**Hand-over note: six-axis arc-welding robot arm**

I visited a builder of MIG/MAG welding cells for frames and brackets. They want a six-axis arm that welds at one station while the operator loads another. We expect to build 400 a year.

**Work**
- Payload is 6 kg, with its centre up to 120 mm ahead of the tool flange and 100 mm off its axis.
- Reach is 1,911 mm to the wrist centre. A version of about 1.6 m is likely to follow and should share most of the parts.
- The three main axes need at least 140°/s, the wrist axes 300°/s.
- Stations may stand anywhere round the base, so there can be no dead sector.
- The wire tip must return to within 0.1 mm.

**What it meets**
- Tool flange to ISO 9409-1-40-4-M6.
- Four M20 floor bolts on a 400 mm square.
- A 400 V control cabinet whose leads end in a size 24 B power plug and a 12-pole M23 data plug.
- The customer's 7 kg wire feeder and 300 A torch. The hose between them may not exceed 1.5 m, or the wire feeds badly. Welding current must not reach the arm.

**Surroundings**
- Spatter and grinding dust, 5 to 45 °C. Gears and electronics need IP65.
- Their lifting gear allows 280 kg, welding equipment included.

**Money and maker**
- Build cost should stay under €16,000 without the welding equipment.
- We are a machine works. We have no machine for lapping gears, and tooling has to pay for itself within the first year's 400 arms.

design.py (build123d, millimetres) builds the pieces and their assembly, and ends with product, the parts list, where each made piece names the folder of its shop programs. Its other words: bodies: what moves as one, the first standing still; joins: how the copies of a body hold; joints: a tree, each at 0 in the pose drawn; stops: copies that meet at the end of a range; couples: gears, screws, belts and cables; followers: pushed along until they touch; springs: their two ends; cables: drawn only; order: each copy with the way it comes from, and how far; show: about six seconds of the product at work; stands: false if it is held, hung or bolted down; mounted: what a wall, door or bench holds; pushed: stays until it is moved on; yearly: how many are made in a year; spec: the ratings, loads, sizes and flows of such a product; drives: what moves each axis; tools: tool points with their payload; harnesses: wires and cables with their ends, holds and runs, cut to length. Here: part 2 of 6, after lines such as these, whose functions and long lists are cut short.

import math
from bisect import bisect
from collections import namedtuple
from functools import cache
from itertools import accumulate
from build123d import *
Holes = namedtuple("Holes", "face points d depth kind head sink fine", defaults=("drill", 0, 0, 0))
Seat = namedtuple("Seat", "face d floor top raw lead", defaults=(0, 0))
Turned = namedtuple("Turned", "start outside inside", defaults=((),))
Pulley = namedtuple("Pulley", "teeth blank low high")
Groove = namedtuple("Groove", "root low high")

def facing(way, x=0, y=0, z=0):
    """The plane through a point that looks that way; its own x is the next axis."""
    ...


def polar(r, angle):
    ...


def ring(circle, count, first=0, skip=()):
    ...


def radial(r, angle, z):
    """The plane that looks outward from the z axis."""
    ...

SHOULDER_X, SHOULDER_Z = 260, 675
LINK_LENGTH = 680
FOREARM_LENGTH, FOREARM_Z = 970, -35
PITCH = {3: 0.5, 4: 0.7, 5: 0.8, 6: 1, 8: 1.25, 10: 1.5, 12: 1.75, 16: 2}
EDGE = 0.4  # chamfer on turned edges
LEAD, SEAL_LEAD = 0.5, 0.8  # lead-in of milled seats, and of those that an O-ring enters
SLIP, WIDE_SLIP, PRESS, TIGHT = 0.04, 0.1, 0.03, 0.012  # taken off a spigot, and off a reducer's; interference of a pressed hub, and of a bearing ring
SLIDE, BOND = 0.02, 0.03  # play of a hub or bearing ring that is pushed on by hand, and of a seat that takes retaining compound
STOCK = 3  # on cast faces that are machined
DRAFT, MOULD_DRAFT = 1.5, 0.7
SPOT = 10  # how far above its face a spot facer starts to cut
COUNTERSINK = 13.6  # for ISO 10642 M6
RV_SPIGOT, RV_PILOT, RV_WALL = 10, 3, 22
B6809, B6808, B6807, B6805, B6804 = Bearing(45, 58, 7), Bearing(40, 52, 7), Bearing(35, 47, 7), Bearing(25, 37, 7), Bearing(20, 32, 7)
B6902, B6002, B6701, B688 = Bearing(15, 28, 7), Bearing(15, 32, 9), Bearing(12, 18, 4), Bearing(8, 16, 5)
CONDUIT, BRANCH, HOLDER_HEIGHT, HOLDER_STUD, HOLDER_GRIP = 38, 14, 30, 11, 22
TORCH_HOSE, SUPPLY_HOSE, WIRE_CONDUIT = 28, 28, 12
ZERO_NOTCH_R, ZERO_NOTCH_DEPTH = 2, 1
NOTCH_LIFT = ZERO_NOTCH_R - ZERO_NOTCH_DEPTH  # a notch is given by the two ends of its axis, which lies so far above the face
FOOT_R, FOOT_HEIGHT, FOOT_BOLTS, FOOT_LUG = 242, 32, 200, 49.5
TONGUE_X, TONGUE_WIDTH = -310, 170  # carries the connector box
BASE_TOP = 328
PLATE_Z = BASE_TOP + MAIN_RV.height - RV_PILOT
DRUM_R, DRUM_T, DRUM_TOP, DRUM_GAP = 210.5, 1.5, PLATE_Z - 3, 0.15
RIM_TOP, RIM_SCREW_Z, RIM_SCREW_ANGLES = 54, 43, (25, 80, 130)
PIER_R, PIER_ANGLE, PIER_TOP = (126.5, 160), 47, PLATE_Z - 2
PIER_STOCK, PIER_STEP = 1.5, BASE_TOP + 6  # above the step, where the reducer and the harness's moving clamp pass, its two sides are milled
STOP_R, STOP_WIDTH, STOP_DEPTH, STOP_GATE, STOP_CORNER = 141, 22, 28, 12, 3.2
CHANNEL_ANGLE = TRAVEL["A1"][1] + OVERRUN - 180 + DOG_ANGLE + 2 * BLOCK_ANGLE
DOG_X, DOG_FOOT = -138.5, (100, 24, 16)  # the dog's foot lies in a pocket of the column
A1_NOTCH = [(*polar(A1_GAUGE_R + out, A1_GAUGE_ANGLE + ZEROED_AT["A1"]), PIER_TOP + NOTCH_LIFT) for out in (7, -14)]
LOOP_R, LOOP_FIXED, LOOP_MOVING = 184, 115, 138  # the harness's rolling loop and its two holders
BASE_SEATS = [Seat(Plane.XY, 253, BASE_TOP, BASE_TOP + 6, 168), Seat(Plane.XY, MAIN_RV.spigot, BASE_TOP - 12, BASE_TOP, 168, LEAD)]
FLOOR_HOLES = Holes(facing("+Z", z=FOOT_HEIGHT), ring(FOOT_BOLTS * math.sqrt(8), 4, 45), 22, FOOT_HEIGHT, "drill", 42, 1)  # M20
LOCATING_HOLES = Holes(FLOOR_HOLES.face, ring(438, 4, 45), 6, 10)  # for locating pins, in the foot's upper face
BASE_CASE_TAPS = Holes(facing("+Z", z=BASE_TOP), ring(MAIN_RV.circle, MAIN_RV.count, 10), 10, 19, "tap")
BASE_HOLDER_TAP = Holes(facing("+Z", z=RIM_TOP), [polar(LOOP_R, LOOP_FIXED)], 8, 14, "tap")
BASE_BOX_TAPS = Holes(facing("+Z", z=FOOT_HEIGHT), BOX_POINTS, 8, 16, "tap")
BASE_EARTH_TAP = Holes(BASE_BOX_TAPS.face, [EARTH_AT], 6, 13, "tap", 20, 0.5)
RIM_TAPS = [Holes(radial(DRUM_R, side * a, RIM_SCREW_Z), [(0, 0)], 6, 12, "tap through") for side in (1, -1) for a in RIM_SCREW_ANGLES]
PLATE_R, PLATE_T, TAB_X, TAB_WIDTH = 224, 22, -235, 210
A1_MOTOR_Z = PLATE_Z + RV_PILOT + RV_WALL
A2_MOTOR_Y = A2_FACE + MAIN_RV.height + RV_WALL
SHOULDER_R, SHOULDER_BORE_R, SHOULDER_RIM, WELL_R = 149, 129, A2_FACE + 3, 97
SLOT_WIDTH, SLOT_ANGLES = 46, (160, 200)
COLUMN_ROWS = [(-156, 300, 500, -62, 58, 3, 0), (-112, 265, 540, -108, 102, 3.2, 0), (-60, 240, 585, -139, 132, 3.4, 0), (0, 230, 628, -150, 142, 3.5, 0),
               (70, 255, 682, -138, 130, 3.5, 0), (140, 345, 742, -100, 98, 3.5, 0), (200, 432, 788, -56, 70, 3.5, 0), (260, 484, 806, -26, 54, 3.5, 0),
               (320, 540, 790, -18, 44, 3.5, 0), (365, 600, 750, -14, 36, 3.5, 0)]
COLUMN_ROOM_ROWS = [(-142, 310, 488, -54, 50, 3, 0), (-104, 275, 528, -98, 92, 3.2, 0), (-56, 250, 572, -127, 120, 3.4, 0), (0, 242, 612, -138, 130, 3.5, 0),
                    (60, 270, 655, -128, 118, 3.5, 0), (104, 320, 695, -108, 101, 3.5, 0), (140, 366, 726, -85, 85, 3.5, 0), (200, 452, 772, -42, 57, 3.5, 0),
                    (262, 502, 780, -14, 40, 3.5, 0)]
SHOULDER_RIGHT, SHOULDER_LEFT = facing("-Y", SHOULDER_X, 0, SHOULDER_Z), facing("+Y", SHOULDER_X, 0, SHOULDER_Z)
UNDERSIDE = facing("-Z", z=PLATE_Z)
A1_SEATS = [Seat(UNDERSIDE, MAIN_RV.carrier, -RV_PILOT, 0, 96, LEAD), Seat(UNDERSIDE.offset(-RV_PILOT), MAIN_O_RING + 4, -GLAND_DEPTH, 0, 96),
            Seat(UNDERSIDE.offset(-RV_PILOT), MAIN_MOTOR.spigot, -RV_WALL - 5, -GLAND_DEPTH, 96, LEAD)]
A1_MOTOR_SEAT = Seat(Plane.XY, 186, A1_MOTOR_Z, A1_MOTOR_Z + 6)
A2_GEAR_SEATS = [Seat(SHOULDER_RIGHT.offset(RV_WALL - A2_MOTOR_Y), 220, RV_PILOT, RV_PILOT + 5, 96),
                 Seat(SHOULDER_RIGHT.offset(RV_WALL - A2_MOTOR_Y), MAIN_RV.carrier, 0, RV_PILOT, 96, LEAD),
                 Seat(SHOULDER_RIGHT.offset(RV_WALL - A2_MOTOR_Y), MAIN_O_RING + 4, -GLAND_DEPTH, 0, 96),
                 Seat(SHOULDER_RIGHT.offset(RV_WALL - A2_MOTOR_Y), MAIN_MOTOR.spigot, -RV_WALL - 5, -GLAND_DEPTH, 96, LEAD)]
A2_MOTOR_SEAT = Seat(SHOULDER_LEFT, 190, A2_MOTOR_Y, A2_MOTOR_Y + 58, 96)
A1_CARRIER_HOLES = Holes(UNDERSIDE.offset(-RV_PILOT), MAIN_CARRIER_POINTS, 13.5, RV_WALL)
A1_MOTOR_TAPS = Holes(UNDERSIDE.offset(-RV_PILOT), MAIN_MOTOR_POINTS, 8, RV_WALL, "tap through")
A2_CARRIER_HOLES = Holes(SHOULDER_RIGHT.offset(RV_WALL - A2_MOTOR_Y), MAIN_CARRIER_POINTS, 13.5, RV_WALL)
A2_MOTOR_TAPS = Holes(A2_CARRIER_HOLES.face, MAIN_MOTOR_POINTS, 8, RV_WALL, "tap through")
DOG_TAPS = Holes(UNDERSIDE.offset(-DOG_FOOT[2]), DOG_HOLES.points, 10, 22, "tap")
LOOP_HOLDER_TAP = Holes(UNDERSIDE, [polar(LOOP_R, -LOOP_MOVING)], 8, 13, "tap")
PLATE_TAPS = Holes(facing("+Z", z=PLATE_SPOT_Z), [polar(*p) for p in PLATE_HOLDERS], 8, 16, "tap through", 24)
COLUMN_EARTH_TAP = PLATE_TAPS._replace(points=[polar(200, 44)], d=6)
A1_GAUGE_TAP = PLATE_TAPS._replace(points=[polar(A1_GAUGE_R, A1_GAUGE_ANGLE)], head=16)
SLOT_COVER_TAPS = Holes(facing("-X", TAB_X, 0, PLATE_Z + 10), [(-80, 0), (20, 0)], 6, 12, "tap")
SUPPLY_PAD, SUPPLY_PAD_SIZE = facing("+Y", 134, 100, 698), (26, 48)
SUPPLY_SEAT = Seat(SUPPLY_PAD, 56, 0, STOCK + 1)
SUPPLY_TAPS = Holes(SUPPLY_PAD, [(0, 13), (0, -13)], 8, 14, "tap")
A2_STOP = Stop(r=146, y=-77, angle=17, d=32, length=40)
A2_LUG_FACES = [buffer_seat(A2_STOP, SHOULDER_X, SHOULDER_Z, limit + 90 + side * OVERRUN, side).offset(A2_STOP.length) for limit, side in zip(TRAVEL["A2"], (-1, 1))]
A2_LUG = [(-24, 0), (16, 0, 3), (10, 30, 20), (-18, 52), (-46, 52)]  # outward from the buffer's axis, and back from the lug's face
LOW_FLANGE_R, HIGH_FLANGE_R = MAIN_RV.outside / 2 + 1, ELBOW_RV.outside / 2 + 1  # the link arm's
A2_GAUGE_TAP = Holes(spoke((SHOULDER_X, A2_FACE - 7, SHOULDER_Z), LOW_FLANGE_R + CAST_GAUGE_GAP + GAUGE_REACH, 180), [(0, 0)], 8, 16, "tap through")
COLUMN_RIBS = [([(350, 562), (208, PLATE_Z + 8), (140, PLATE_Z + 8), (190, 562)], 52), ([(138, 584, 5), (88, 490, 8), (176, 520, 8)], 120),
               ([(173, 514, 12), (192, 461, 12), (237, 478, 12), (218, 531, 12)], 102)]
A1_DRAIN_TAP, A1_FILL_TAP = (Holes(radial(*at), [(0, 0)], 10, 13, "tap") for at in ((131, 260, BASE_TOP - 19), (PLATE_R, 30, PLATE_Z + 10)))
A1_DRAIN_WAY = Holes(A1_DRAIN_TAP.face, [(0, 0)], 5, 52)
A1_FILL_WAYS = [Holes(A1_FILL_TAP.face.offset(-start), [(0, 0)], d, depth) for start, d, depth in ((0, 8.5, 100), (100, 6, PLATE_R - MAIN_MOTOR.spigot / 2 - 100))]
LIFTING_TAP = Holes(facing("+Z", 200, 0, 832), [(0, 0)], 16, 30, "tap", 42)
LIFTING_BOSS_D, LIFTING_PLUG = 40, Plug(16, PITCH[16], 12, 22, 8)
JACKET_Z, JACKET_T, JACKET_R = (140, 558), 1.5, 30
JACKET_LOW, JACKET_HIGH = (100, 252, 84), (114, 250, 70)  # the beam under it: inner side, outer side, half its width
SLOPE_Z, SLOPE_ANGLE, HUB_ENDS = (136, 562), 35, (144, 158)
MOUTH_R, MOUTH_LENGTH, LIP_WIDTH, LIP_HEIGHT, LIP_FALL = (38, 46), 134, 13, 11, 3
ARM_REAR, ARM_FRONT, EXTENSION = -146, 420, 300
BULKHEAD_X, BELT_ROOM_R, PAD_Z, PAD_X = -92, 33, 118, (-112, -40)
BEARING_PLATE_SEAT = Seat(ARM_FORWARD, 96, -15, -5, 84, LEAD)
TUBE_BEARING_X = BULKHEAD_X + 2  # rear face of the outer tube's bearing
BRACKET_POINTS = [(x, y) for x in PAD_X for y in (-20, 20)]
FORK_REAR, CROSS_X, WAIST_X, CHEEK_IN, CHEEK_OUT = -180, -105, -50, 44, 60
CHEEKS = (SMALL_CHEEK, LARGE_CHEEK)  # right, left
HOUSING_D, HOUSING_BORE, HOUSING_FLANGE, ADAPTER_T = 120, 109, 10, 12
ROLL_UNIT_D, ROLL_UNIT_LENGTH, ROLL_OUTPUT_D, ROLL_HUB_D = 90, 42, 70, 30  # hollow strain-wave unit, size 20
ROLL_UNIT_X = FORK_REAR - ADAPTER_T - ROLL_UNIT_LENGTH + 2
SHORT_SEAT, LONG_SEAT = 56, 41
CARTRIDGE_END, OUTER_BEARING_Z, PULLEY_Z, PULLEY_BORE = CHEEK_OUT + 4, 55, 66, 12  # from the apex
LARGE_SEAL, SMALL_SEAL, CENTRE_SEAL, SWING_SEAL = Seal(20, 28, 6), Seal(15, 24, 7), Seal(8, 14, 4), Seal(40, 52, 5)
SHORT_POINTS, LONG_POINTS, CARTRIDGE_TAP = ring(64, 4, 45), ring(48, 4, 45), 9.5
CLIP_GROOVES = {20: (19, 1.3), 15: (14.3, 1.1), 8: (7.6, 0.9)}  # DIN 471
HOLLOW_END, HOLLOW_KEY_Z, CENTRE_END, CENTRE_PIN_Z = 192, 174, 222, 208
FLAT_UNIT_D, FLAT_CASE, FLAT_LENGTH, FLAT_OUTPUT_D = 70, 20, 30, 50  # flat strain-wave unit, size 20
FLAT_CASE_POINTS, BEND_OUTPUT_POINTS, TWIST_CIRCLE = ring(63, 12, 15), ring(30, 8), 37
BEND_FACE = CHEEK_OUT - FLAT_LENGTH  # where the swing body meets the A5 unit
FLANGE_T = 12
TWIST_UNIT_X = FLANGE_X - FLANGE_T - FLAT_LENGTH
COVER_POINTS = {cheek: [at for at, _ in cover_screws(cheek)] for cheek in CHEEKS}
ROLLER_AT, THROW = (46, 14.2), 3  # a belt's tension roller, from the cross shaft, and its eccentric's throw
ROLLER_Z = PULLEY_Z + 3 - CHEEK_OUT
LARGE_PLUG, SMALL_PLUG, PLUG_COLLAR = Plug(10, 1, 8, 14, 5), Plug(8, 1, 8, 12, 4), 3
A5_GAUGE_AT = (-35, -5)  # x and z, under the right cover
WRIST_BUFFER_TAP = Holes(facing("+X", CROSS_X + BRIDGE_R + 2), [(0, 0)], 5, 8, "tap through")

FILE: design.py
# A polyurethane saddle lies round the bridge, and is squeezed between it and the swing body at both ends of A5
WRIST_BUFFER_T, WRIST_BUFFER_WIDTH, WRIST_BUFFER_ANGLE = 4, 28, 60
WRIST_BUFFER_HOLE = Holes(WRIST_BUFFER_TAP.face.offset(WRIST_BUFFER_T - CROSS_X), [(0, 0)], 5.5, WRIST_BUFFER_T)
BOSS_FACE = Seat(facing("-Y", y=BEND_FACE + 2.5), 84, 0, 6)  # the running face beside the swing body
GASKET_T, GASKET_FITTED, SIDE_COVER_HEIGHT, SIDE_COVER_WALL, NOTCH_Z, NOTCH_WIDTH = 1, 0.8, 28, 3.5, 9.5, 6.5
SIDE_COVER_HOLES = {cheek: Holes(facing("+Z", z=NOTCH_Z), COVER_POINTS[cheek], 3.4, NOTCH_Z) for cheek in CHEEKS}
ROLLER_RELIEF = Seat(facing("-Z", CROSS_X + ROLLER_AT[0], ROLLER_AT[1]), B6002.outside + 3, -ROLLER_Z - B6002.width, 0, 28)  # milled in each cover, round the tension roller
DOME_LEVELS, COVER_STOCK = (0, 0.25, 0.48, 0.66, 0.8, 0.9, 0.96), 2  # shares of a full dome's height; the cover is flat above the last
COVER_BOSS_D, COVER_BOSS_HEIGHT, COVER_PANEL_END = 22, 1, -72  # a round boss and the type plate's pad make room over the shaft ends
SWING_D, SWING_NOSE, SWING_HUB_R, SWING_SIDE = 82, 88, 38, 42
SWING_RIGHT, SWING_LEFT, SWING_FRONT = facing("-Y", y=-SWING_SIDE), facing("+Y", y=BEND_FACE), facing("+X", SWING_NOSE)
SWING_BEARING_DEPTH = SWING_SEAL.width + 1 + B6808.width
SWING_RIGHT_SEATS = [Seat(SWING_RIGHT, 96, 0, 5, 36), Seat(SWING_RIGHT, B6808.outside - TIGHT, -SWING_BEARING_DEPTH, 0, 36, LEAD), Seat(SWING_RIGHT, 48, 6 - BEND_FACE - SWING_SIDE, -SWING_BEARING_DEPTH)]
BEND_O_RING = 40  # in the face that meets the A5 unit, round its screws
SWING_LEFT_SEATS = [Seat(SWING_LEFT, 88, 1.5, 8), Seat(SWING_LEFT, FLAT_OUTPUT_D, 0, 1.5, 0, LEAD)]
SWING_FRONT_SEATS = [Seat(SWING_FRONT, FLAT_UNIT_D, TWIST_UNIT_X - SWING_NOSE, 0, 30, LEAD), Seat(SWING_FRONT, 57, CHEEK_OUT - SWING_NOSE, TWIST_UNIT_X - SWING_NOSE, 30),
                     Seat(SWING_FRONT, LONG_SEAT, 10 - SWING_NOSE, CHEEK_OUT - SWING_NOSE, 30, SEAL_LEAD)]
SWING_HOLES = Holes(facing("-Y", y=BEND_FACE - 6), BEND_OUTPUT_POINTS, 5.5, 6)
SWING_TAPS = [Holes(facing("+X", CHEEK_OUT), LONG_POINTS, 4, CARTRIDGE_TAP, "tap"), Holes(facing("+X", TWIST_UNIT_X), FLAT_CASE_POINTS, 3, 7, "tap")]
SWING_GREASE_TAPS = [Holes(facing(way).offset(35), [(0, 0)], SMALL_PLUG.d, 11.5, "tap through", 14, fine=SMALL_PLUG.pitch) for way in ("+Z", "-X")]
A5_NOTCH = [(A5_GAUGE_AT[0] + x, -SWING_SIDE - NOTCH_LIFT, A5_GAUGE_AT[1]) for x in (-11, 3)]
# A6 is zeroed by a setting key that lies in a notch of the nose and one of the flange
NOSE_NOTCH, FLANGE_NOTCH = [(SWING_NOSE - x, SWING_D / 2 + NOTCH_LIFT, 0) for x in (0, 8)], [(-25 - NOTCH_LIFT, 0, FLANGE_T - z) for z in (0, 6)]
# ISO 9409-1-40-4-M6: 50 h8 spigot, 25 H7 bore, four M6 and a 6 H7 pin hole on a 40 circle
TOOL_FLANGE = Turned(-3, [(22 - SLIP, 0), (50, FLANGE_T)], [(0, FLANGE_T - 6), (25, FLANGE_T)])
FLANGE_TAPS = Holes(facing("+Z", z=FLANGE_T), ring(40, 4, 45), 6, FLANGE_T, "tap through")
FLANGE_PIN_HOLE = Holes(FLANGE_TAPS.face, [(0, 20)], 6, FLANGE_T + 1, "ream")
FLANGE_SLOT = Holes(facing("-Z"), [(0, 0), (0, -FLANGE_PIN_HOLE.points[0][1])], FLANGE_PIN_HOLE.d, 5.8)  # a second pin clocks the flange on the A6 unit, in a slot that points at the spigot
FLANGE_HOLES = Holes(FLANGE_TAPS.face, ring(TWIST_CIRCLE, 8, 22.5), 3.4, FLANGE_T, "drill", 6, 6)

# ---------------------------------------------------------------- wrist drive in the forearm
BELT_PITCH, BELT_WIDTH, BELT_BACK = 5, 9, 1.7  # HTD 5M
GROOVE_R, GROOVE_DEPTH, GROOVE_FLARE, TOOTH_TIP_R = 1.6, 2.2, 6, 0.48  # HTD 5M
ARM_TEETH, WRIST_TEETH = 32, 24
ARM_PULLEY_D, WRIST_PULLEY_D = (round(z * BELT_PITCH / math.pi - 1.14, 2) for z in (ARM_TEETH, WRIST_TEETH))
WRIST_PULLEY = Pulley(WRIST_TEETH, Turned(0, [(19, 1), (40.4, 2.5), (WRIST_PULLEY_D, 14), (19, 15)], [(PULLEY_BORE, 15)]), 2.5, 14)
# z is the forearm's x
SHORT_MOTOR_PULLEY = Pulley(ARM_TEETH, Turned(-155, [(30, -146), (55, -144.5), (ARM_PULLEY_D, -133)], [(14.02, -133)]), -144.5, -133)
LONG_MOTOR_PULLEY = Pulley(ARM_TEETH, Turned(-155, [(30, -117), (55, -115.5), (ARM_PULLEY_D, -104)], [(14.02, -128), (22, -104)]), -115.5, -104)
MIDDLE_BEARING_X = -112.5  # rear face of the middle tube's bearing, which a circlip keeps in the outer pulley
MIDDLE_SHOULDER, BORE_CLIP_GROOVE = MIDDLE_BEARING_X + B6805.width, (38.4, 0.9)  # for a spiral ring, which has no lugs to rub on the middle pulley
MIDDLE_PULLEY = Pulley(ARM_TEETH, Turned(-145, [(ARM_PULLEY_D, -134.5), (55, -133), (36, -118), (28, MIDDLE_BEARING_X)], [(B6805.bore, MIDDLE_BEARING_X)]), -145, -134.5)
OUTER_PULLEY = Pulley(ARM_TEETH, Turned(-116, [(ARM_PULLEY_D, -105.5), (55, -104), (46, -94.5), (38.5, TUBE_BEARING_X)],
                                        [(B6805.outside + SLIDE / 2, MIDDLE_SHOULDER), (B6807.bore, TUBE_BEARING_X)]), -116, -105.5)
OUTER_SET_TAPS, MIDDLE_SET_TAPS = ([Holes(radial(r, a, x), [(0, 0)], 5, 6, "tap through") for a in (0, 90)] for r, x in ((23, -100.5), (18, -122.5)))
TUBE_FLAT = 6
A4_BELT_X, A5_BELT_X = -115, -144
PULLEY_SET_TAP = Holes(radial(15, 0, -150.5), [(0, 0)], 5, 6, "tap through")
APEX_X = FOREARM_LENGTH + CROSS_X
ROLL_KEY_X, ROLL_HUB_END = ROLL_UNIT_X - 17, ROLL_UNIT_X - 30
OUTER_END, MIDDLE_END, INNER_END = FOREARM_LENGTH + ROLL_UNIT_X - 6, APEX_X - HOLLOW_KEY_Z + 12, APEX_X - CENTRE_PIN_Z + 9
# At the arm housing's front flange a sleeve joins the outer tube to its extension. It runs in a bearing and carries one for the middle tube,
# which keeps the tubes' first whirling speed at about 12000 rpm, twice their top speed, and holds their front ends on the wrist's axis.
SLEEVE_BEARING_X, SLEEVE_GRIP, TUBE_MOUTH = 407, 20, 1  # the mouth: the lead-in of a tube's bore
SLEEVE_STEPS = SLEEVE_BEARING_X - 2, SLEEVE_BEARING_X + B6805.width  # where the two tubes end in it
TUBE_SLEEVE = Turned(SLEEVE_STEPS[0] - SLEEVE_GRIP, [(48, SLEEVE_BEARING_X), (B6809.bore + TIGHT, SLEEVE_STEPS[1]), (44.5, SLEEVE_STEPS[1] + SLEEVE_GRIP)],
                     [(36, SLEEVE_STEPS[0]), (33.5, SLEEVE_BEARING_X), (B6805.outside, SLEEVE_STEPS[1] + SLEEVE_GRIP)])
BEARING_PLATE = Turned(BEARING_PLATE_SEAT.floor, [(BEARING_PLATE_SEAT.d + 2 * PRESS, BEARING_PLATE_SEAT.top)], [(B6809.outside + PRESS + SLIDE / 2, BEARING_PLATE_SEAT.top)])
# The rear bearing alone locates the outer tube. Pressed in, the plate's bore closes to a sliding fit, in which the sleeve's bearing floats as the arm housing warms and grows.
# An O-ring keeps the outer ring from creeping
PLATE_GROOVE = Groove(60.5, SLEEVE_BEARING_X - ARM_FRONT + 2.5, SLEEVE_BEARING_X - ARM_FRONT + 4.5)
PLATE_O_RING = (57.5, 1.5)
OUTER_TUBE = Turned(-104.5, [(B6807.bore - SLIDE, TUBE_BEARING_X), (B6807.bore + TIGHT, TUBE_BEARING_X + B6807.width), (37, TUBE_SLEEVE.start - 2), (36 + PRESS, SLEEVE_STEPS[0])], [(29, SLEEVE_STEPS[0])])
EXTENSION_TUBE = Turned(SLEEVE_STEPS[1], [(B6805.outside + PRESS, SLEEVE_STEPS[1] + SLEEVE_GRIP + 2), (38, OUTER_END)], [(33.5, SLEEVE_STEPS[1] + 2), (29, OUTER_END - 26), (ROLL_HUB_D, OUTER_END)])
MIDDLE_TUBE = Turned(-127, [(B6805.bore - SLIDE, MIDDLE_BEARING_X), (B6805.bore + TIGHT, MIDDLE_SHOULDER), (27, SLEEVE_STEPS[0]), (B6805.bore - SLIDE, SLEEVE_STEPS[1] + 2), (24.8, MIDDLE_END)], [(20, MIDDLE_END)])
# The middle tube floats in its front bearing, and so draws out to the rear by hand; an O-ring keeps the inner ring from creeping on it.
TUBE_GROOVE = Groove(22.5, SLEEVE_BEARING_X + 2.5, SLEEVE_BEARING_X + 4.5)
INNER_TUBE = Turned(-141, [(B6701.bore - BOND, INNER_END)], [(8, INNER_END)])
TUBE_SLOT, PIN_SLOT = (5.1, 24, 2), (3.1, 13, 1)  # width, length, and the flare of the mouth to each side
COUPLING = Turned(-167, [(30, -149), (23.5, -129)], [(14.02, INNER_TUBE.start), (B6701.bore, -129)])
COUPLING_SET_TAP = PULLEY_SET_TAP._replace(face=radial(15, 0, -156))
COUPLING_PIN_X = -135
COUPLING_PIN_HOLE = Holes(radial(11.75, 90, COUPLING_PIN_X), [(0, 0)], 3, 23.5)
INNER_PIN_HOLE = Holes(radial(6, 90, COUPLING_PIN_X), [(0, 0)], 3, 12)
STEADY_X, STEADY_GROOVE, STEADY_EDGE = (160, 460), (17.5, 7, 9), 0.2
STEADY_BUSH = Turned(0, [(19.8, 12)], [(B6701.outside + BOND, B6701.width), (15, 12)])

# ---------------------------------------------------------------- welding equipment
BRACKET_X, BRACKET_Y, BRACKET_T, BRACKET_LIP, BRACKET_CORNER, INSULATOR = (-180, 142), (-90, 94), 4, 34, 26, 16
BRACKET_LIP_X = (-120, 90)  # the lip that stiffens its left edge
FEEDER_FEET = (-152, 112)
FEEDER_POINTS = [(x, y) for x in FEEDER_FEET for y in (-74, 74)]
BRACKET_HOLES = Holes(facing("+Z", z=PAD_Z + BRACKET_T), BRACKET_POINTS, 9, BRACKET_T)
INSULATOR_HOLES = Holes(BRACKET_HOLES.face, FEEDER_POINTS, 6.6, BRACKET_T)
LIP_HOLE = Holes(facing("+Y", 40, BRACKET_Y[1] + BRACKET_T / 2, PAD_Z + 22), [(0, 0)], 8.4, BRACKET_T)
FEEDER_Z = PAD_Z + BRACKET_T + INSULATOR
FEEDER_X, FEEDER_Y, FEEDER_WAIST, FEEDER_TOP = (-126, 88), (-72, 80), 184, 302  # the drive's housing
FEEDER_BASE_X, FEEDER_BASE_WIDTH = (-186, 74), 124  # the narrower motor housing under it
FEEDER_SHOULDER = (24, 14)  # its upper edges are bevelled: so wide and so high
FEEDER_HOLES = Holes(facing("+Z", z=FEEDER_Z + 5), FEEDER_POINTS, 6.6, 5)
DOOR_X, DOOR_DEPTH, HOOD_HEIGHT = (-122, 89), 32, 21
DOOR_TAPS = Holes(facing("-Y", y=FEEDER_Y[0]), [(230, 105), (230, -66)], 4, 10, "tap")
HOOD_TAPS = Holes(facing("+Z", z=FEEDER_TOP), [(-80, 6), (50, 6)], 4, 10, "tap")
HINGE_X = (-66, 34)
FEEDER_CASE_TAPS = [Holes(facing("-Y", y=-FEEDER_BASE_WIDTH / 2, z=168), [(0, 162), (0, 102)], 5, 10, "tap"), Holes(facing("+X", FEEDER_X[1]), [(-54, 256)], 5, 10, "tap")]  # the screws of the feeder's case
FEEDER_OUTLET = (232, -30, 226)
FEEDER_COUPLINGS = [(20, -14, 160), (20, 24, 160)]  # under the torch connector: diameter, y, z
AIR_COUPLING = (26, -46, 162)  # for the air that blows the torch clean
AIR_TAP = Holes(facing("+X", FEEDER_BASE_X[1] + 4, *AIR_COUPLING[1:]), [(0, 0)], 12, 10, "tap")
INLET_LENGTH, INLET_SIZE = 145, (100, 48)
FEEDER_INLET = Pos(-165, -16, 180) * Rot(0, 0, -27) * Rot(0, -12, 0) * Pos(-INLET_LENGTH, 0, 0)  # the clamp of the three supply hoses; it points past the wrist motors
WIRE_INLET = Pos(-176, -56, 188) * Rot(0, 0, 10) * Rot(0, -35, 0) * Pos(-30, 0, 0)
BAND_X, BAND_WIDTH, BAND_T, BAND_EAR, BAND_GAP = -196, 24, 3, 84, 1.5
BAND_HOLES = Holes(facing("+Z", z=BAND_GAP + BAND_T), [(0, -76)], 6.6, 2 * (BAND_GAP + BAND_T))
BAND_NOTCH = (9, 8)  # round the gauge cartridge: half its angle, and how far it reaches behind the cartridge
SPRING_D, SPRING_WIRE, SPRING_LENGTH = 30, 6, 184
SOCKET_D, SOCKET_FLOOR, SOCKET_END = 38, 14, 40  # each end of the spring stands in a socket, where two set screws clamp its end coils
SPRING_SOCKET = Turned(-2.8, [(7.8, 0), (22, 11), (SOCKET_D, SOCKET_END)], [(0, SOCKET_FLOOR), (SPRING_D + WIDE_SLIP, SOCKET_END)])
SOCKET_TAPS = [Holes(radial(SOCKET_D / 2, a, SOCKET_FLOOR + 10), [(0, 0)], 5, (SOCKET_D - SPRING_D) / 2, "tap through") for a in (135, 225)]
SPRING_Z = HOUSING_D / 2 + BAND_T + SOCKET_FLOOR
SADDLE_Z = SPRING_Z + SPRING_LENGTH + SOCKET_FLOOR
SADDLE_T, SADDLE_WIDTH, SADDLE_FLAT, SADDLE_END, SADDLE_DROP = 3, 62, 42, 84, 12
HOSE_STRAP_T, HOSE_STRAP_LENGTH, HOSE_STRAP_HEIGHT = 1.5, 64, TORCH_HOSE - 0.5
SADDLE_HOLES = Holes(facing("+Z", z=SADDLE_T), [(0, 25), (0, -25)], 5.5, SADDLE_T)
HOSE_STRAP_HOLES = Holes(facing("+Z", z=HOSE_STRAP_T), SADDLE_HOLES.points, 5.5, HOSE_STRAP_T)
INSULATING_T, CLUTCH_D, CLUTCH_END = 12, 78, 60
INSULATING_FLANGE = Turned(-4, [(25 - SLIP, 0), (CLUTCH_D, INSULATING_T)])
INSULATING_HOLES = Holes(facing("+Z", z=INSULATING_T), FLANGE_TAPS.points, 6.6, INSULATING_T, "drill", 13, 7.5)
INSULATING_PIN_HOLE = Holes(INSULATING_HOLES.face, FLANGE_PIN_HOLE.points, 6, INSULATING_T + 1, "ream")
DOWEL_SLOT = 7  # the second pin of a pair stands in a slot that points at the first
INSULATING_DOWELS = Holes(INSULATING_HOLES.face, ring(64, 2, 22.5), 6, 7, "ream")  # two pins locate the clutch
INSULATING_TAPS = Holes(INSULATING_HOLES.face, ring(66, 4), 5, INSULATING_T, "tap through")
HOLDER_WIDTH, HOLDER_FOOT, CLAMP_X, TORCH_Z, TORCH_SHANK = 48, 16, (142, 168), 96, 36
HOLDER_OUTLINE = [(CLUTCH_END, -34), (CLUTCH_END + HOLDER_FOOT, -34), (CLUTCH_END + HOLDER_FOOT, 24), (102, 40), (CLAMP_X[1], 50), (CLAMP_X[1], 132),
                  (CLAMP_X[0], 132), (CLAMP_X[0], 64), (CLUTCH_END, 54)]
HOLDER_HOLES = Holes(facing("+X", CLUTCH_END + HOLDER_FOOT), ring(32, 4, 45), 5.5, HOLDER_FOOT)
HOLDER_DOWELS = Holes(facing("-X", CLUTCH_END), ring(30, 2, 90), 6, 8, "ream")
HOLDER_SEAT = Seat(facing("+X", CLAMP_X[1], 0, TORCH_Z), TORCH_SHANK, CLAMP_X[0] - CLAMP_X[1] - 1, 0, 0, LEAD)
HOLDER_SLIT = 2
CLAMP_HOLE = Holes(facing("+Y", sum(CLAMP_X) / 2, HOLDER_WIDTH / 2, 123), [(0, 0)], 6.6, HOLDER_WIDTH / 2 - 1, "drill", 11, 7)
CLAMP_TAP = Holes(facing("-Y", sum(CLAMP_X) / 2, -HOLDER_WIDTH / 2, 123), [(0, 0)], 6, HOLDER_WIDTH / 2 - 1, "tap through")
TORCH_BACK, GRIP_END, NECK_START, NECK_KNEE, NECK_ANGLE, NECK_LEG, NOZZLE = 48, 180, 204, 256, 36, 58, 72
NOZZLE_PLANE = Plane(Pos(0, 0, NECK_KNEE) * Rot(NECK_ANGLE, 0, 0)).offset(NECK_LEG)


# ================================================================ sculpted bodies
def section(x, y0, y1, z0, z1, n, mid, slope, side):
    """The outline across X at x: y0 to y1 wide at height mid, z0 to z1 high. n: 2 an ellipse, 3 full, 6 nearly square; (above, below) if they differ. Both halves lean in from mid by slope, the draft."""
    y, half, edges = (y0 + y1) / 2, (y1 - y0) / 2, []
    for high, power in zip((z1 - mid, z0 - mid), n if isinstance(n, tuple) else (n, n)):
        if abs(high) < 1e-6:
            edges.append(Edge.make_line((x, y1, mid), (x, y0, mid)))
            continue
        lean = min(slope * abs(high), 0.6 * half)
        turns = [k * math.pi / 400 for k in range(401)]
        rise = [abs(math.sin(t)) ** (2 / power) if 0 < k < 400 else 0 for k, t in enumerate(turns)]
        fine = [Vector(x, y + (half - lean * r) * math.copysign(abs(math.cos(t)) ** (2 / power), math.cos(t)), mid + high * r) for t, r in zip(turns, rise)]
        run = [0, *accumulate((b - a).length for a, b in zip(fine, fine[1:]))]
        spots = [(bisect(run, s := run[-1] * k / 12) - 1, s) for k in range(1, 12)]
        points = [fine[0], *(fine[i] + (fine[i + 1] - fine[i]) * ((s - run[i]) / (run[i + 1] - run[i])) for i, s in spots), fine[-1]]
        ways = [Vector(0, -lean, way * high).normalized() * (run[-1] / 12) for way in (1, -1)]
        edges.append(Edge.make_spline(points, ways, parameters=list(range(13)), scale=False))
    return Wire([edges[side < 0], Edge.make_line((x, y0, mid), (x, y1, mid))] if side else edges)


def rounded(s, depth, how):
    """Rows that close the end s over depth: a "dome", a barrel about "y" or "z" (which narrows at its tip, for draft), or "flat" with an edge of that radius."""
    x, y0, y1, z0, z1, n, mid = s
    y, out = (y0 + y1) / 2, []
    for f in (0.12, 0.2, 0.3, 0.4, 0.5, 0.6, 0.7, 0.8, 0.87, 0.93, 0.97, 0.99, 1):
        fy, fz = {"dome": (f, f), "y": (1, f), "z": (f, 1 - (1 - f) ** 4 * 1.3), "flat": (1, 1)}[how]
        edge = abs(depth) * (1 - f) * (how == "flat")
        out.append((x + depth * (1 - math.sqrt(1 - f * f)), y + (y0 - y) * fy + edge, y + (y1 - y) * fy - edge, mid + (z0 - mid) * fz + edge, mid + (z1 - mid) * fz - edge, n, mid))
    return out


def even(rows):
    """Rows at even steps, on curves that pass through the given ones and never overshoot them: a loft through uneven sections bulges."""
    flat = [(*r[:5], *(r[5] if isinstance(r[5], tuple) else (r[5], r[5])), r[6]) for r in rows]
    steps = [math.hypot(b[0] - a[0], max(abs(v - u) for u, v in zip(a[1:5], b[1:5]))) for a, b in zip(flat, flat[1:])]
    rates = [[(v - u) / h for u, v in zip(a, b)] for a, b, h in zip(flat, flat[1:], steps)]
    slopes = [rates[0], *([2 * p * q / (p + q) if p * q > 0 else 0 for p, q in zip(a, b)] for a, b in zip(rates, rates[1:])), rates[-1]]
    out, count = [], min(max(round(sum(steps) / 15), 20), 40)
    for i in range(count):
        s, k = i * sum(steps) / (count - 1), 0
        while k < len(steps) - 1 and s > steps[k]:
            s, k = s - steps[k], k + 1
        t, h = s / steps[k], steps[k]
        r = [(1 + 2 * t) * (1 - t) ** 2 * a + t * (1 - t) ** 2 * h * p + t * t * (3 - 2 * t) * b + t * t * (t - 1) * h * q for a, b, p, q in zip(flat[k], flat[k + 1], slopes[k], slopes[k + 1])]
        out.append((*r[:5], (r[5], r[6]), r[7]))
    return out


def laid(rows, wall, start, end, past):
    rows = [(*r[:5], r[5] if len(r) > 5 else 2.5, r[6] if len(r) > 6 else (r[3] + r[4]) / 2) for r in rows]
    if wall:
        slope = lambda k, i: (rows[min(k + 1, len(rows) - 1)][i] - rows[max(k - 1, 0)][i]) / (rows[min(k + 1, len(rows) - 1)][0] - rows[max(k - 1, 0)][0])
        rows = [(r[0], *(r[i] + wall * math.hypot(1, slope(k, i)) * (1 if i % 2 else -1) for i in range(1, 5)), *r[5:]) for k, r in enumerate(rows)]
    for way, how in ((1, start), (-1, end)):
        first, rest = (rows[0], rows[1:]) if way > 0 else (rows[-1], rows[-2::-1])
        first = (first[0] + way * (wall if how else -past * bool(wall)), *first[1:])
        rows = ((rounded(first, way * max(how[0] - wall, 1), how[1]) if how else [first]) + rest)[::way]
    return even(rows)


def body(rows, wall=0.0, start=None, end=None, side=0, past=1.0, draft=1.5, at=Plane.XY):
    """A smooth solid along X through rows (x, y0, y1, z0, z1, n, mid); n and mid may be left off; mid = z0 (a flat bottom) is for solid bodies with square or dome ends only.
    start, end: (depth, "dome", "y", "z" or "flat") closes that end inside the first or last x, round or with an edge radius, and the next row lies further in than depth; None cuts it square and leaves it open.
    With wall: the room inside, which runs past an open end. side: 1 or -1 gives only what lies above or below mid; a room then reaches 1 past it, so that a half shell is the one less the other. at: where X, Y and Z lie."""
    rows = [(*r[:6], r[6] - side * bool(wall)) for r in laid(rows, wall, start, end, past)]
    near = [(rows[max(k - 1, 0)], rows[min(k + 1, len(rows) - 1)]) for k in range(len(rows))]
    steep = [min(math.hypot(1, max(abs(b[1] - a[1]), abs(b[2] - a[2])) / (b[0] - a[0])), 4) for a, b in near]
    return Solid.make_loft([at * section(*r, math.tan(math.radians(draft)) * s, side) for r, s in zip(rows, steep)])


# ================================================================ features that many pieces share
UP = (Align.CENTER, Align.CENTER, Align.MIN)


def outline(points, plane=Plane.XY):
    """A face through corner points; a third number rounds that corner."""
    face = Face(Wire.make_polygon([p[:2] for p in points]))
    for p in points:
        if len(p) > 2:
            face = face.fillet_2d(p[2], [face.vertices().sort_by_distance((*p[:2], 0))[0]])
    return plane * (face if face.normal_at().Z > 0 else -face)


def spun(points, plane=Plane.XY):
    """The solid of a half section (radius, height) about the plane's axis."""
    return plane * Solid.revolve(outline(points, Plane.XZ), 360, Axis.Z)


def rod(d, low, high, plane=Plane.XY):
    return Solid.make_cylinder(d / 2, high - low, plane.offset(low))


def stepped(start, steps, side=1, edge=EDGE):
    """Points (radius, z) along turned steps, with each sharp edge chamfered; side is -1 for a bore."""
    points, radii = [], [d / 2 for d, _ in steps]
    for k, (low, high) in enumerate(zip([start] + [z for _, z in steps], [z for _, z in steps])):
        r = radii[k]
        drops = [side * (r - radii[j]) if 0 <= j < len(steps) else 1 for j in (k - 1, k + 1)]
        first, last = (0 if not r or drop < 0 else edge if drop > 2 * edge else drop for drop in drops)
        points += [(r - side * first, low), (r, low + first), (r, high - last), (r - side * last, high)]
    return [p for k, p in enumerate(points) if not k or math.dist(p, points[k - 1]) > 1e-6]


def contours(piece, edge=EDGE):
    """The outer and the inner contour of a turned piece."""
    return stepped(piece.start, piece.outside, 1, edge), stepped(piece.start, piece.inside or [(0, piece.outside[-1][1])], -1, edge)


def tube_contours(tube, outer_edge=EDGE):
    """A drive tube's, with a wide lead-in at the front end of its bore."""
    d, end = tube.inside[-1]
    return contours(tube, outer_edge)[0], contours(tube)[1][:-2] + [(d / 2, end - TUBE_MOUTH), (d / 2 + TUBE_MOUTH, end)]


def half_section(outer, inner):
    return outline(outer + inner[::-1], Plane.XZ)


def sector(inner, outer, first, last, corner=0, z=0):
    """A part of a ring, between two angles."""
    arcs = [Edge.make_three_point_arc(*((*polar(r, a), z) for a in (first, (first + last) / 2, last))) for r in (outer, inner)]
    face = Face(Wire([arcs[0], Edge.make_line(arcs[0] @ 1, arcs[1] @ 1), arcs[1], Edge.make_line(arcs[1] @ 0, arcs[0] @ 0)]))
    return face.fillet_2d(corner, face.vertices()) if corner else face


def strip(points, t, radius, plane):
    """The section of a bent sheet along its middle line; a third number gives a bend its own inner radius."""
    line = [Vector(*p[:2]) for p in points]
    ways = [(b - a).normalized() for a, b in zip(line, line[1:])]
    sides = {1: [], -1: []}
    for k, p in enumerate(line):
        before, after = ways[max(k - 1, 0)], ways[min(k, len(ways) - 1)]
        across, turn = Vector(0, 0, 1).cross(before + after) / (1 + before.dot(after)), before.cross(after).Z
        for side, found in sides.items():
            q, r = p + across * (side * t / 2), points[k][2] if len(points[k]) > 2 else radius
            found.append((q.X, q.Y, r + t * (side * turn < 0)) if abs(turn) > 1e-9 else (q.X, q.Y))
    return outline(sides[1] + sides[-1][::-1], plane)


def roof(plane, reach=600):
    """All that lies beyond a cast face which stands across the parting: its ridge is the plane's x, and it falls by the draft to both sides."""
    fall = reach * math.tan(math.radians(1.2))
    gable = outline([(0, 0), (reach, -fall), (reach, reach), (-reach, reach), (-reach, -fall)], Plane.YZ.offset(-reach))
    return plane * Solid.extrude(gable, (2 * reach, 0, 0))


def pitch_of(holes):
    return holes.fine or PITCH[holes.d]


def pilot(holes):
    """Diameter and depth of the drill that goes before a tap or reamer."""
    if holes.kind == "ream":
        return holes.d - 0.2, holes.depth + 1
    return holes.d - pitch_of(holes), holes.depth + 2 * pitch_of(holes)


def drill(*patterns):
    """Cuts hole patterns in the part that is being built."""
    tools = []
    for h in patterns:
        r, top = h.d / 2, SPOT if h.head else 1
        points = [(0, top)] + ([(h.head / 2, top), (h.head / 2, -h.sink), (r, -h.sink)] if h.head else [(r, top)])
        if h.kind in ("tap", "ream"):
            d, depth = pilot(h)
            points += [(r, -h.depth), (d / 2, -h.depth), (d / 2, -depth), (0, -depth - d / 2 * math.tan(math.radians(20)))]
        else:
            if h.kind == "countersunk":
                points[1:] = [(COUNTERSINK / 2 + top, top), (r, r - COUNTERSINK / 2)]
            points += [(r, -h.depth - 1), (0, -h.depth - 1)]
        tool = spun(points)
        tools += [h.face.location * Pos(*p) * tool for p in h.points]
    add(tools, mode=Mode.SUBTRACT)


def bore(*seats):
    """Cuts round seats in the part that is being built."""
    for s in seats:
        mouth = [(s.d / 2, s.top - s.lead), (s.d / 2 + s.lead, s.top)] if s.lead else [(s.d / 2, s.top)]
        add(spun([(0, s.floor), (s.d / 2, s.floor), *mouth, (0, s.top)], s.face), mode=Mode.SUBTRACT)


def face_off(plane, depth=20, size=800):
    """Mills away the stock beyond a plane."""
    with Locations(plane):
        Box(size, size, depth, align=UP, mode=Mode.SUBTRACT)


def key_outline(key, d, z):
    """A round-ended key lying in the +x side of a shaft."""
    with BuildSketch(radial(d / 2 - key.sunk, 0, z)) as sketch:
        SlotOverall(key.length, key.w)
    return sketch.sketch


def keyway_top(key, d):
    return round(d / 2 + key.w - key.sunk + 0.3, 2)


def cut_keyway(key, d, low, high):
    with Locations((0, 0, low)):
        Box(keyway_top(key, d), key.w + 0.02, high - low, align=(Align.MIN, Align.CENTER, Align.MIN), mode=Mode.SUBTRACT)


def cut_clip_groove(d, z):
    root, width = CLIP_GROOVES[d]
    revolve(outline([(root / 2, z), (d, z), (d, z + width), (root / 2, z + width)], Plane.XZ), mode=Mode.SUBTRACT)


def cut_groove(groove, mouth):
    """Turns a groove from its root to a diameter in the open, outside or in a bore."""
    root, low, high = groove
    revolve(outline([(root / 2, low), (mouth / 2, low), (mouth / 2, high), (root / 2, high)], Plane.XZ), mode=Mode.SUBTRACT)


def cut_notch(ends, ball=False):
    """A zeroing notch; a ball mill leaves its end round."""
    a, b = map(Vector, ends)
    length, r = (b - a).length, ZERO_NOTCH_R
    add(spun([(0, -1), (r, -1), (r, length + r, r - 0.01) if ball else (r, length), (0, length + r * ball)], Plane(a, z_dir=b - a)), mode=Mode.SUBTRACT)


def first_hole(holes):
    return holes._replace(points=holes.points[:1])


def slot_ends(pair):
    """The two centres of the slot for a pair's second pin, on its floor."""
    first, second = (Vector(*p, -pair.depth) for p in pair.points)
    return [pair.face.from_local_coords(second + (second - first).normalized() * side * (DOWEL_SLOT - pair.d) / 2) for side in (1, -1)]


def hole_and_slot(pair):
    """Cuts the seats of two locating pins in the part that is being built."""
    drill(first_hole(pair))
    cut_pin_slot(pair)


def cut_pin_slot(pair):
    a, b = slot_ends(pair)
    with BuildPart(mode=Mode.PRIVATE) as slot:
        with BuildSketch(Plane((a + b) / 2, a - b, pair.face.z_dir)):
            SlotOverall(DOWEL_SLOT, pair.d)
        extrude(amount=pair.depth)
    add(slot.part, mode=Mode.SUBTRACT)


def panel(plane, size, corner, t, taper=0):
    """A rounded rectangle that stands on a plane."""
    with BuildPart() as part:
        with BuildSketch(plane):
            RectangleRounded(*size, corner)
        extrude(amount=t, taper=taper)
    return part.part


def side_lug(points, top, foot=0, taper=DRAFT):
    """A cast lug on a link's right side: the outline of its top in x and z, and how far to the right top and foot lie."""
    return Solid.extrude_taper(-outline(points, Plane.XZ.offset(top)), (0, top - foot, 0), -taper)


def seen_from_side(plane, points):
    """x and z of points that are given along a plane's x and its normal."""
    return [(at.X, at.Z, *p[2:]) for p in points for at in [plane.from_local_coords((p[0], 0, p[1]))]]


def turned_piece(piece, *patterns):
    with BuildPart() as part:
        revolve(half_section(*contours(piece)))
        if patterns:
            drill(*patterns)
    return part.part


def grooved_piece(piece, groove, mouth, *patterns):
    with BuildPart() as part:
        add(turned_piece(piece, *patterns))
        cut_groove(groove, mouth)
    return part.part


# ================================================================ castings: the form as cast, its cores, and the machined piece
@cache
def base_form():
    """Foot with four lugs, a hollow bell under the A1 reducer, and the pier of the A1 stop."""
    top = BASE_TOP + STOCK
    inner, outer, lean = PIER_R[0] - PIER_STOCK, PIER_R[1] + PIER_STOCK, (PIER_TOP - 20) * math.tan(math.radians(1.05))
    with BuildPart() as part:
        with BuildSketch(Plane.XY.offset(-STOCK)) as foot:
            Circle(FOOT_R)
            for turn in (45, -45):
                SlotCenterToCenter(FOOT_BOLTS * math.sqrt(8), 2 * FOOT_LUG, rotation=turn)
            with Locations((TONGUE_X / 2, 0)):
                RectangleRounded(-TONGUE_X, TONGUE_WIDTH, 15)
            fillet([v for v in foot.vertices() if abs(math.hypot(v.X, v.Y) - FOOT_R) < 0.1 and abs(v.Y) > 1], 14)
        extrude(amount=FOOT_HEIGHT + STOCK, taper=2)
        fillet(part.edges().group_by(Axis.Z)[-1], 4)
        add(spun([(0, 25), (DRUM_R, 25), (DRUM_R - 0.6, RIM_TOP, 2), (200, RIM_TOP, 2), (199, FOOT_HEIGHT + 1, 4), (136, FOOT_HEIGHT + 1, 30), (130.5, top), (0, top)]))
        with Locations((*BASE_HOLDER_TAP.points[0], 25)):
            Cone(13.5, 12.5, RIM_TOP - 25, align=UP)
        loft([sector(inner - lean, outer + lean, -PIER_ANGLE - 3.5, PIER_ANGLE + 3.5, 5, 25), sector(inner, outer, -PIER_ANGLE, PIER_ANGLE, 5, PIER_TOP + STOCK)], ruled=True)
        add(spun([(0, BASE_TOP - 22), (86, BASE_TOP - 22, 5), (87, top + 1), (0, top + 1)]), mode=Mode.SUBTRACT)  # oil sump
    return part.part

def base_cores():
    with BuildPart() as part:
        add(spun([(0, -40), (226, -40), (229, -STOCK), (228, 22, 5), (126, 22, 36), (120, BASE_TOP - 34, 14), (0, BASE_TOP - 34)]))
        loft([sector(90, 158, -PIER_ANGLE + 1, PIER_ANGLE - 1, 8, 10), sector(98, 152, -PIER_ANGLE + 4, PIER_ANGLE - 4, 8, BASE_TOP - 40)], ruled=True)
    return [part.part]


def stop_channel():
    """The sliding block's channel, and the narrower way on which the dog enters it from either end."""
    floor = PIER_TOP - STOP_DEPTH
    return [sector(STOP_R - STOP_WIDTH / 2, STOP_R + STOP_WIDTH / 2, -CHANNEL_ANGLE, CHANNEL_ANGLE, STOP_CORNER, floor),
            sector(STOP_R - STOP_GATE / 2, STOP_R + STOP_GATE / 2, -PIER_ANGLE - 5, PIER_ANGLE + 5, 0, floor)]


def pier_sides(width=21):
    """What is milled away beside the pier."""
    return [sector(r, r + width, -PIER_ANGLE - 12, PIER_ANGLE + 12, 0, PIER_STEP) for r in (PIER_R[0] - width, PIER_R[1])]


def make_base():
    with BuildPart() as part:
        add(base_form())
        add(base_cores(), mode=Mode.SUBTRACT)
        face_off(facing("-Z"))
        face_off(facing("+Z", z=PIER_TOP))
        bore(*BASE_SEATS)
        for way in stop_channel() + pier_sides():
            extrude(way, PIER_TOP - BASE_TOP, dir=(0, 0, 1), mode=Mode.SUBTRACT)
        drill(FLOOR_HOLES, LOCATING_HOLES, BASE_CASE_TAPS, BASE_HOLDER_TAP, BASE_BOX_TAPS, BASE_EARTH_TAP, A1_DRAIN_TAP, *RIM_TAPS)
        drill(A1_DRAIN_WAY)
        cut_notch(A1_NOTCH)
    return part.part


@cache
def column_form():
    """A bowl round the A1 motor that sweeps up and forward into the shoulder housing, on a round plate."""
    with BuildPart() as part:
        with BuildSketch(Plane.XY.offset(PLATE_Z - 10)) as plate:
            Circle(PLATE_R)
            add(outline([(TAB_X - 4, 0), (TAB_X - 1.5, TAB_WIDTH / 2, 12), (0, TAB_WIDTH / 2), (0, -TAB_WIDTH / 2), (TAB_X - 1.5, -TAB_WIDTH / 2, 12)]))
        extrude(amount=40)
        add(roof(facing("+Z", z=PLATE_Z + PLATE_T)), mode=Mode.SUBTRACT)
        add(body(COLUMN_ROWS, start=(26, "flat"), at=Plane.XZ) - roof(Plane((COLUMN_ROWS[0][0] + 1.5, 0, 0), (0, 0, 1), (-1, 0, 0)), 800))
        add(roof(facing("-Z", z=PLATE_Z - 6)), mode=Mode.SUBTRACT)
        add([side_lug(points, top, taper=3) for points, top in COLUMN_RIBS])
        add(spun([(0, -SHOULDER_RIM - 4), (SHOULDER_R + 18, -SHOULDER_RIM - 4, 6), (SHOULDER_R + 30, 160), (0, 160)], SHOULDER_RIGHT), mode=Mode.SUBTRACT)  # scoop for the link arm's hub
        add(spun([(0, SHOULDER_RIM), (SHOULDER_R - 1.5, SHOULDER_RIM), (SHOULDER_R, 0), (SHOULDER_R - 1.5, A2_MOTOR_Y + STOCK, 22), (0, A2_MOTOR_Y + STOCK)], SHOULDER_LEFT))
        add([side_lug(seen_from_side(face, A2_LUG), A2_STOP.d / 2 - A2_STOP.y) for face in A2_LUG_FACES])
        add(side_lug([(SHOULDER_X + x, A2_GAUGE_TAP.face.origin.Z + z) for x, z in ((-14, 0.5), (40, 0.5), (40, 26), (-14, 26))], 77, 50))  # for the gauge cartridge
        add(panel(SUPPLY_PAD.offset(STOCK).reverse(), SUPPLY_PAD_SIZE, 10, 60, -2))
        add(rod(LIFTING_BOSS_D, -40, 8, LIFTING_TAP.face) - roof(LIFTING_TAP.face.offset(STOCK)))
    return part.part


@cache
def column_cores():
    floor, wall, seat = A1_MOTOR_Z + STOCK, A2_MOTOR_Y - RV_WALL - RV_PILOT - STOCK, A2_MOTOR_Y + STOCK
    with BuildPart() as well:
        add(body(COLUMN_ROOM_ROWS, start=(20, "flat"), end=(16, "flat"), at=Plane.XZ))
        add(spun([(0, 30), (SHOULDER_R + 27, 30), (SHOULDER_R + 43, 170), (0, 170)], SHOULDER_RIGHT), mode=Mode.SUBTRACT)
        add(spun([(0, -160), (SHOULDER_R - 8, -160), (SHOULDER_R - 8, A2_MOTOR_Y - 6, 8), (106, A2_MOTOR_Y - 6, 6), (106, 160), (0, 160)], SHOULDER_LEFT), mode=Mode.SUBTRACT)
        add([spun([(0, -5), (20, -5), (14, DOG_TAPS.depth + 10, 5), (0, DOG_TAPS.depth + 10)], facing("+Z", *p, DOG_TAPS.face.origin.Z)) for p in DOG_TAPS.points], mode=Mode.SUBTRACT)
        add(rod(2 * WELL_R, floor - 20, 770))
        face_off(facing("-Z", z=floor), 300)
        add(rod(102, PLATE_Z - 50, floor + 5))
    return [well.part, spun([(0, -110), (SHOULDER_BORE_R, -110), (SHOULDER_BORE_R, wall, 8), (51, wall), (51, seat), (92, seat), (92, 130), (0, 130)], SHOULDER_LEFT)]


def cable_slot():
    """L-shaped and open at the rim, so that the finished harness slides in from the side."""
    with BuildSketch(Plane.XY.offset(PLATE_Z - 1)) as slot:
        add(sector(LOOP_R - SLOT_WIDTH / 2, LOOP_R + SLOT_WIDTH / 2, *SLOT_ANGLES))
        with Locations(*(polar(LOOP_R, a) for a in SLOT_ANGLES)):
            Circle(SLOT_WIDTH / 2)
        with Locations((TAB_X + 10, 56)):
            Rectangle(90, CONDUIT + 2)
    return slot.sketch


def dog_foot(play=0, z=0):
    with BuildSketch(facing("+Z", DOG_X, 0, z)) as foot:
        SlotOverall(DOG_FOOT[0] - play, DOG_FOOT[1] - play, rotation=90)
    return foot.sketch


def make_column():
    with BuildPart() as part:
        add(column_form())
        add(column_cores(), mode=Mode.SUBTRACT)
        face_off(UNDERSIDE)
        face_off(facing("-X", TAB_X, 0, PLATE_Z))
        bore(*A1_SEATS, A1_MOTOR_SEAT, *A2_GEAR_SEATS, A2_MOTOR_SEAT, SUPPLY_SEAT)
        extrude(dog_foot(z=PLATE_Z), DOG_FOOT[2], mode=Mode.SUBTRACT)
        extrude(cable_slot(), PLATE_T + 3, dir=(0, 0, 1), mode=Mode.SUBTRACT)
        drill(A1_CARRIER_HOLES, A1_MOTOR_TAPS, A2_CARRIER_HOLES, A2_MOTOR_TAPS, LOOP_HOLDER_TAP, PLATE_TAPS, COLUMN_EARTH_TAP, SLOT_COVER_TAPS, DOG_TAPS, A1_GAUGE_TAP, A2_GAUGE_TAP, A1_FILL_TAP, LIFTING_TAP, SUPPLY_TAPS)
        for h in A1_FILL_WAYS:
            add(spun([(0, 0), (h.d / 2, 0), (h.d / 2, -h.depth - 1 - 0.3 * h.d), (0, -h.depth - 1 - 0.6 * h.d)], h.face), mode=Mode.SUBTRACT)
    return part.part


def beam_at(z):
    """Inner side, outer side and half width of the link arm's beam."""
    f = (z - JACKET_Z[0]) / (JACKET_Z[1] - JACKET_Z[0])
    return [a + (b - a) * f for a, b in zip(JACKET_LOW, JACKET_HIGH)]


def egg(first, last):
    """The outline round two circles on the x axis, each given by its centre and radius."""
    angle = math.degrees(math.acos((first[1] - last[1]) / (last[0] - first[0])))
    arcs = [Edge.make_three_point_arc(*(Vector(x, 0) + polar(r, a) for a in angles)) for (x, r), angles in ((first, (angle, 180, -angle)), (last, (-angle, 0, angle)))]
    return Face(Wire([arcs[0], Edge.make_line(arcs[0] @ 1, arcs[1] @ 0), arcs[1], Edge.make_line(arcs[1] @ 1, arcs[0] @ 0)]))


def link_side_view():
    """The beam's outline in its parting plane."""
    ends, outer = (-110, LINK_LENGTH + 90), []
    for z, hub, tip, way in zip(SLOPE_Z, HUB_ENDS, ends, (-1, 1)):
        top = beam_at(z)[1]
        outer += [(-top, z, 45), (-hub, z + way * (top - hub) / math.tan(math.radians(SLOPE_ANGLE)), 60), (-hub, tip)][::way]
    return outline(outer + [(-beam_at(z)[0], z) for z in ends[::-1]])


def link_beam(necks, wall=0):
    """Beam and hubs, with flat flanks that run into the flanges; with a wall, the room inside."""
    flanks = egg(*((z, beam_at(z)[2] - wall) for z in (0, LINK_LENGTH)))
    right = Plane((0, 0, 0), x_dir=(0, 0, 1), z_dir=(0, -1, 0))
    with BuildPart() as part:
        with BuildSketch(Plane.YZ):
            add(link_side_view())
            if wall:
                offset(amount=-wall)
        extrude(amount=LOW_FLANGE_R)
        draft(part.faces().filter_by(Axis.X, reverse=True), Plane.YZ, 1.2)
        mirror(about=Plane.YZ)
        for z, (r, floor) in zip((0, LINK_LENGTH), necks):
            add(rod(2 * r, floor, beam_at(z)[0] + wall + 10, right.shift_origin((0, 0, z))))
        extrude(right * flanks, 300, mode=Mode.INTERSECT)
        sides = [face for face in part.faces() if abs(face.normal_at().Y) < 1e-3 and face.bounding_box().min.Y < wall - HUB_ENDS[0]]
        rims = [edge for face in sides for edge in face.edges() if abs((edge % 0.5).Y) < 0.9 and all(abs((edge @ 0.5).Y + floor) > 0.1 for _, floor in necks)]
        fillet(rims, JACKET_R - wall)
    return part.part


def link_flange(hub, r, t, bare):
    """A bolt flange; its rim has stock but for an angle to each side of the beam, where the buffers lie."""
    out, way = Plane(hub.origin, x_dir=(0, 0, 1), z_dir=(0, -1, 0)), -1 if hub.origin.Z else 1
    with BuildPart() as part:
        add(rod(2 * (r + STOCK), -9, t + 6, out))
        add(roof(Plane(hub.origin, x_dir=(0, 1, 0), z_dir=(0, 0, way)).offset(polar(r, bare)[0])), mode=Mode.SUBTRACT)
        add(rod(2 * r, -9, t + 6, out))
        add([roof(out.offset(t + r / 42)), roof(hub.offset(4.5))], mode=Mode.SUBTRACT)
    return part.part


def lip_planes():
    """The top of each mouth's lip; x runs from the jacket toward the hub."""
    along, inward = polar(1, SLOPE_ANGLE + LIP_FALL)
    return [Plane((0, -beam_at(z)[1], z), x_dir=(0, inward, way * along), z_dir=(0, -along, way * inward)).offset(LIP_HEIGHT) for z, way in zip(SLOPE_Z, (-1, 1))]


def mouth_outline(grow=0):
    near, far = MOUTH_R
    return egg((LIP_WIDTH + near, near + grow), (LIP_WIDTH + MOUTH_LENGTH - far, far + grow))


def mouth_lip(plane):
    with BuildPart() as part:
        extrude(mouth_outline(LIP_WIDTH), -3 * LIP_HEIGHT)
        fillet(part.edges().group_by(Axis.Z)[-1], 9)
        add(roof(Plane.XY.offset(-0.1)), mode=Mode.SUBTRACT)
    return plane * part.part


def buffer_web(stop, taps, face, root):
    """The block between flange and beam that carries a joint's two buffers; face and root: from where to where it reaches to the right."""
    (a, b), (c, d) = (seen_from_side(h.face, [(-stop.d, 0), (stop.d / 2 + 2, 0)]) for h in taps)
    way = math.copysign(1, b[1] - a[1])
    with BuildPart() as part:
        extrude(outline([a, b, d, c], Plane.XZ.offset(face - 1)), root - face + 1, dir=(0, -1, 0))
        add([roof(facing("+Y", 0, -face, b[1])), roof(Plane((0, -face, b[1] - way / 2), x_dir=(0, 1, 0), z_dir=(0, 0, way)))], mode=Mode.SUBTRACT)
    return part.part
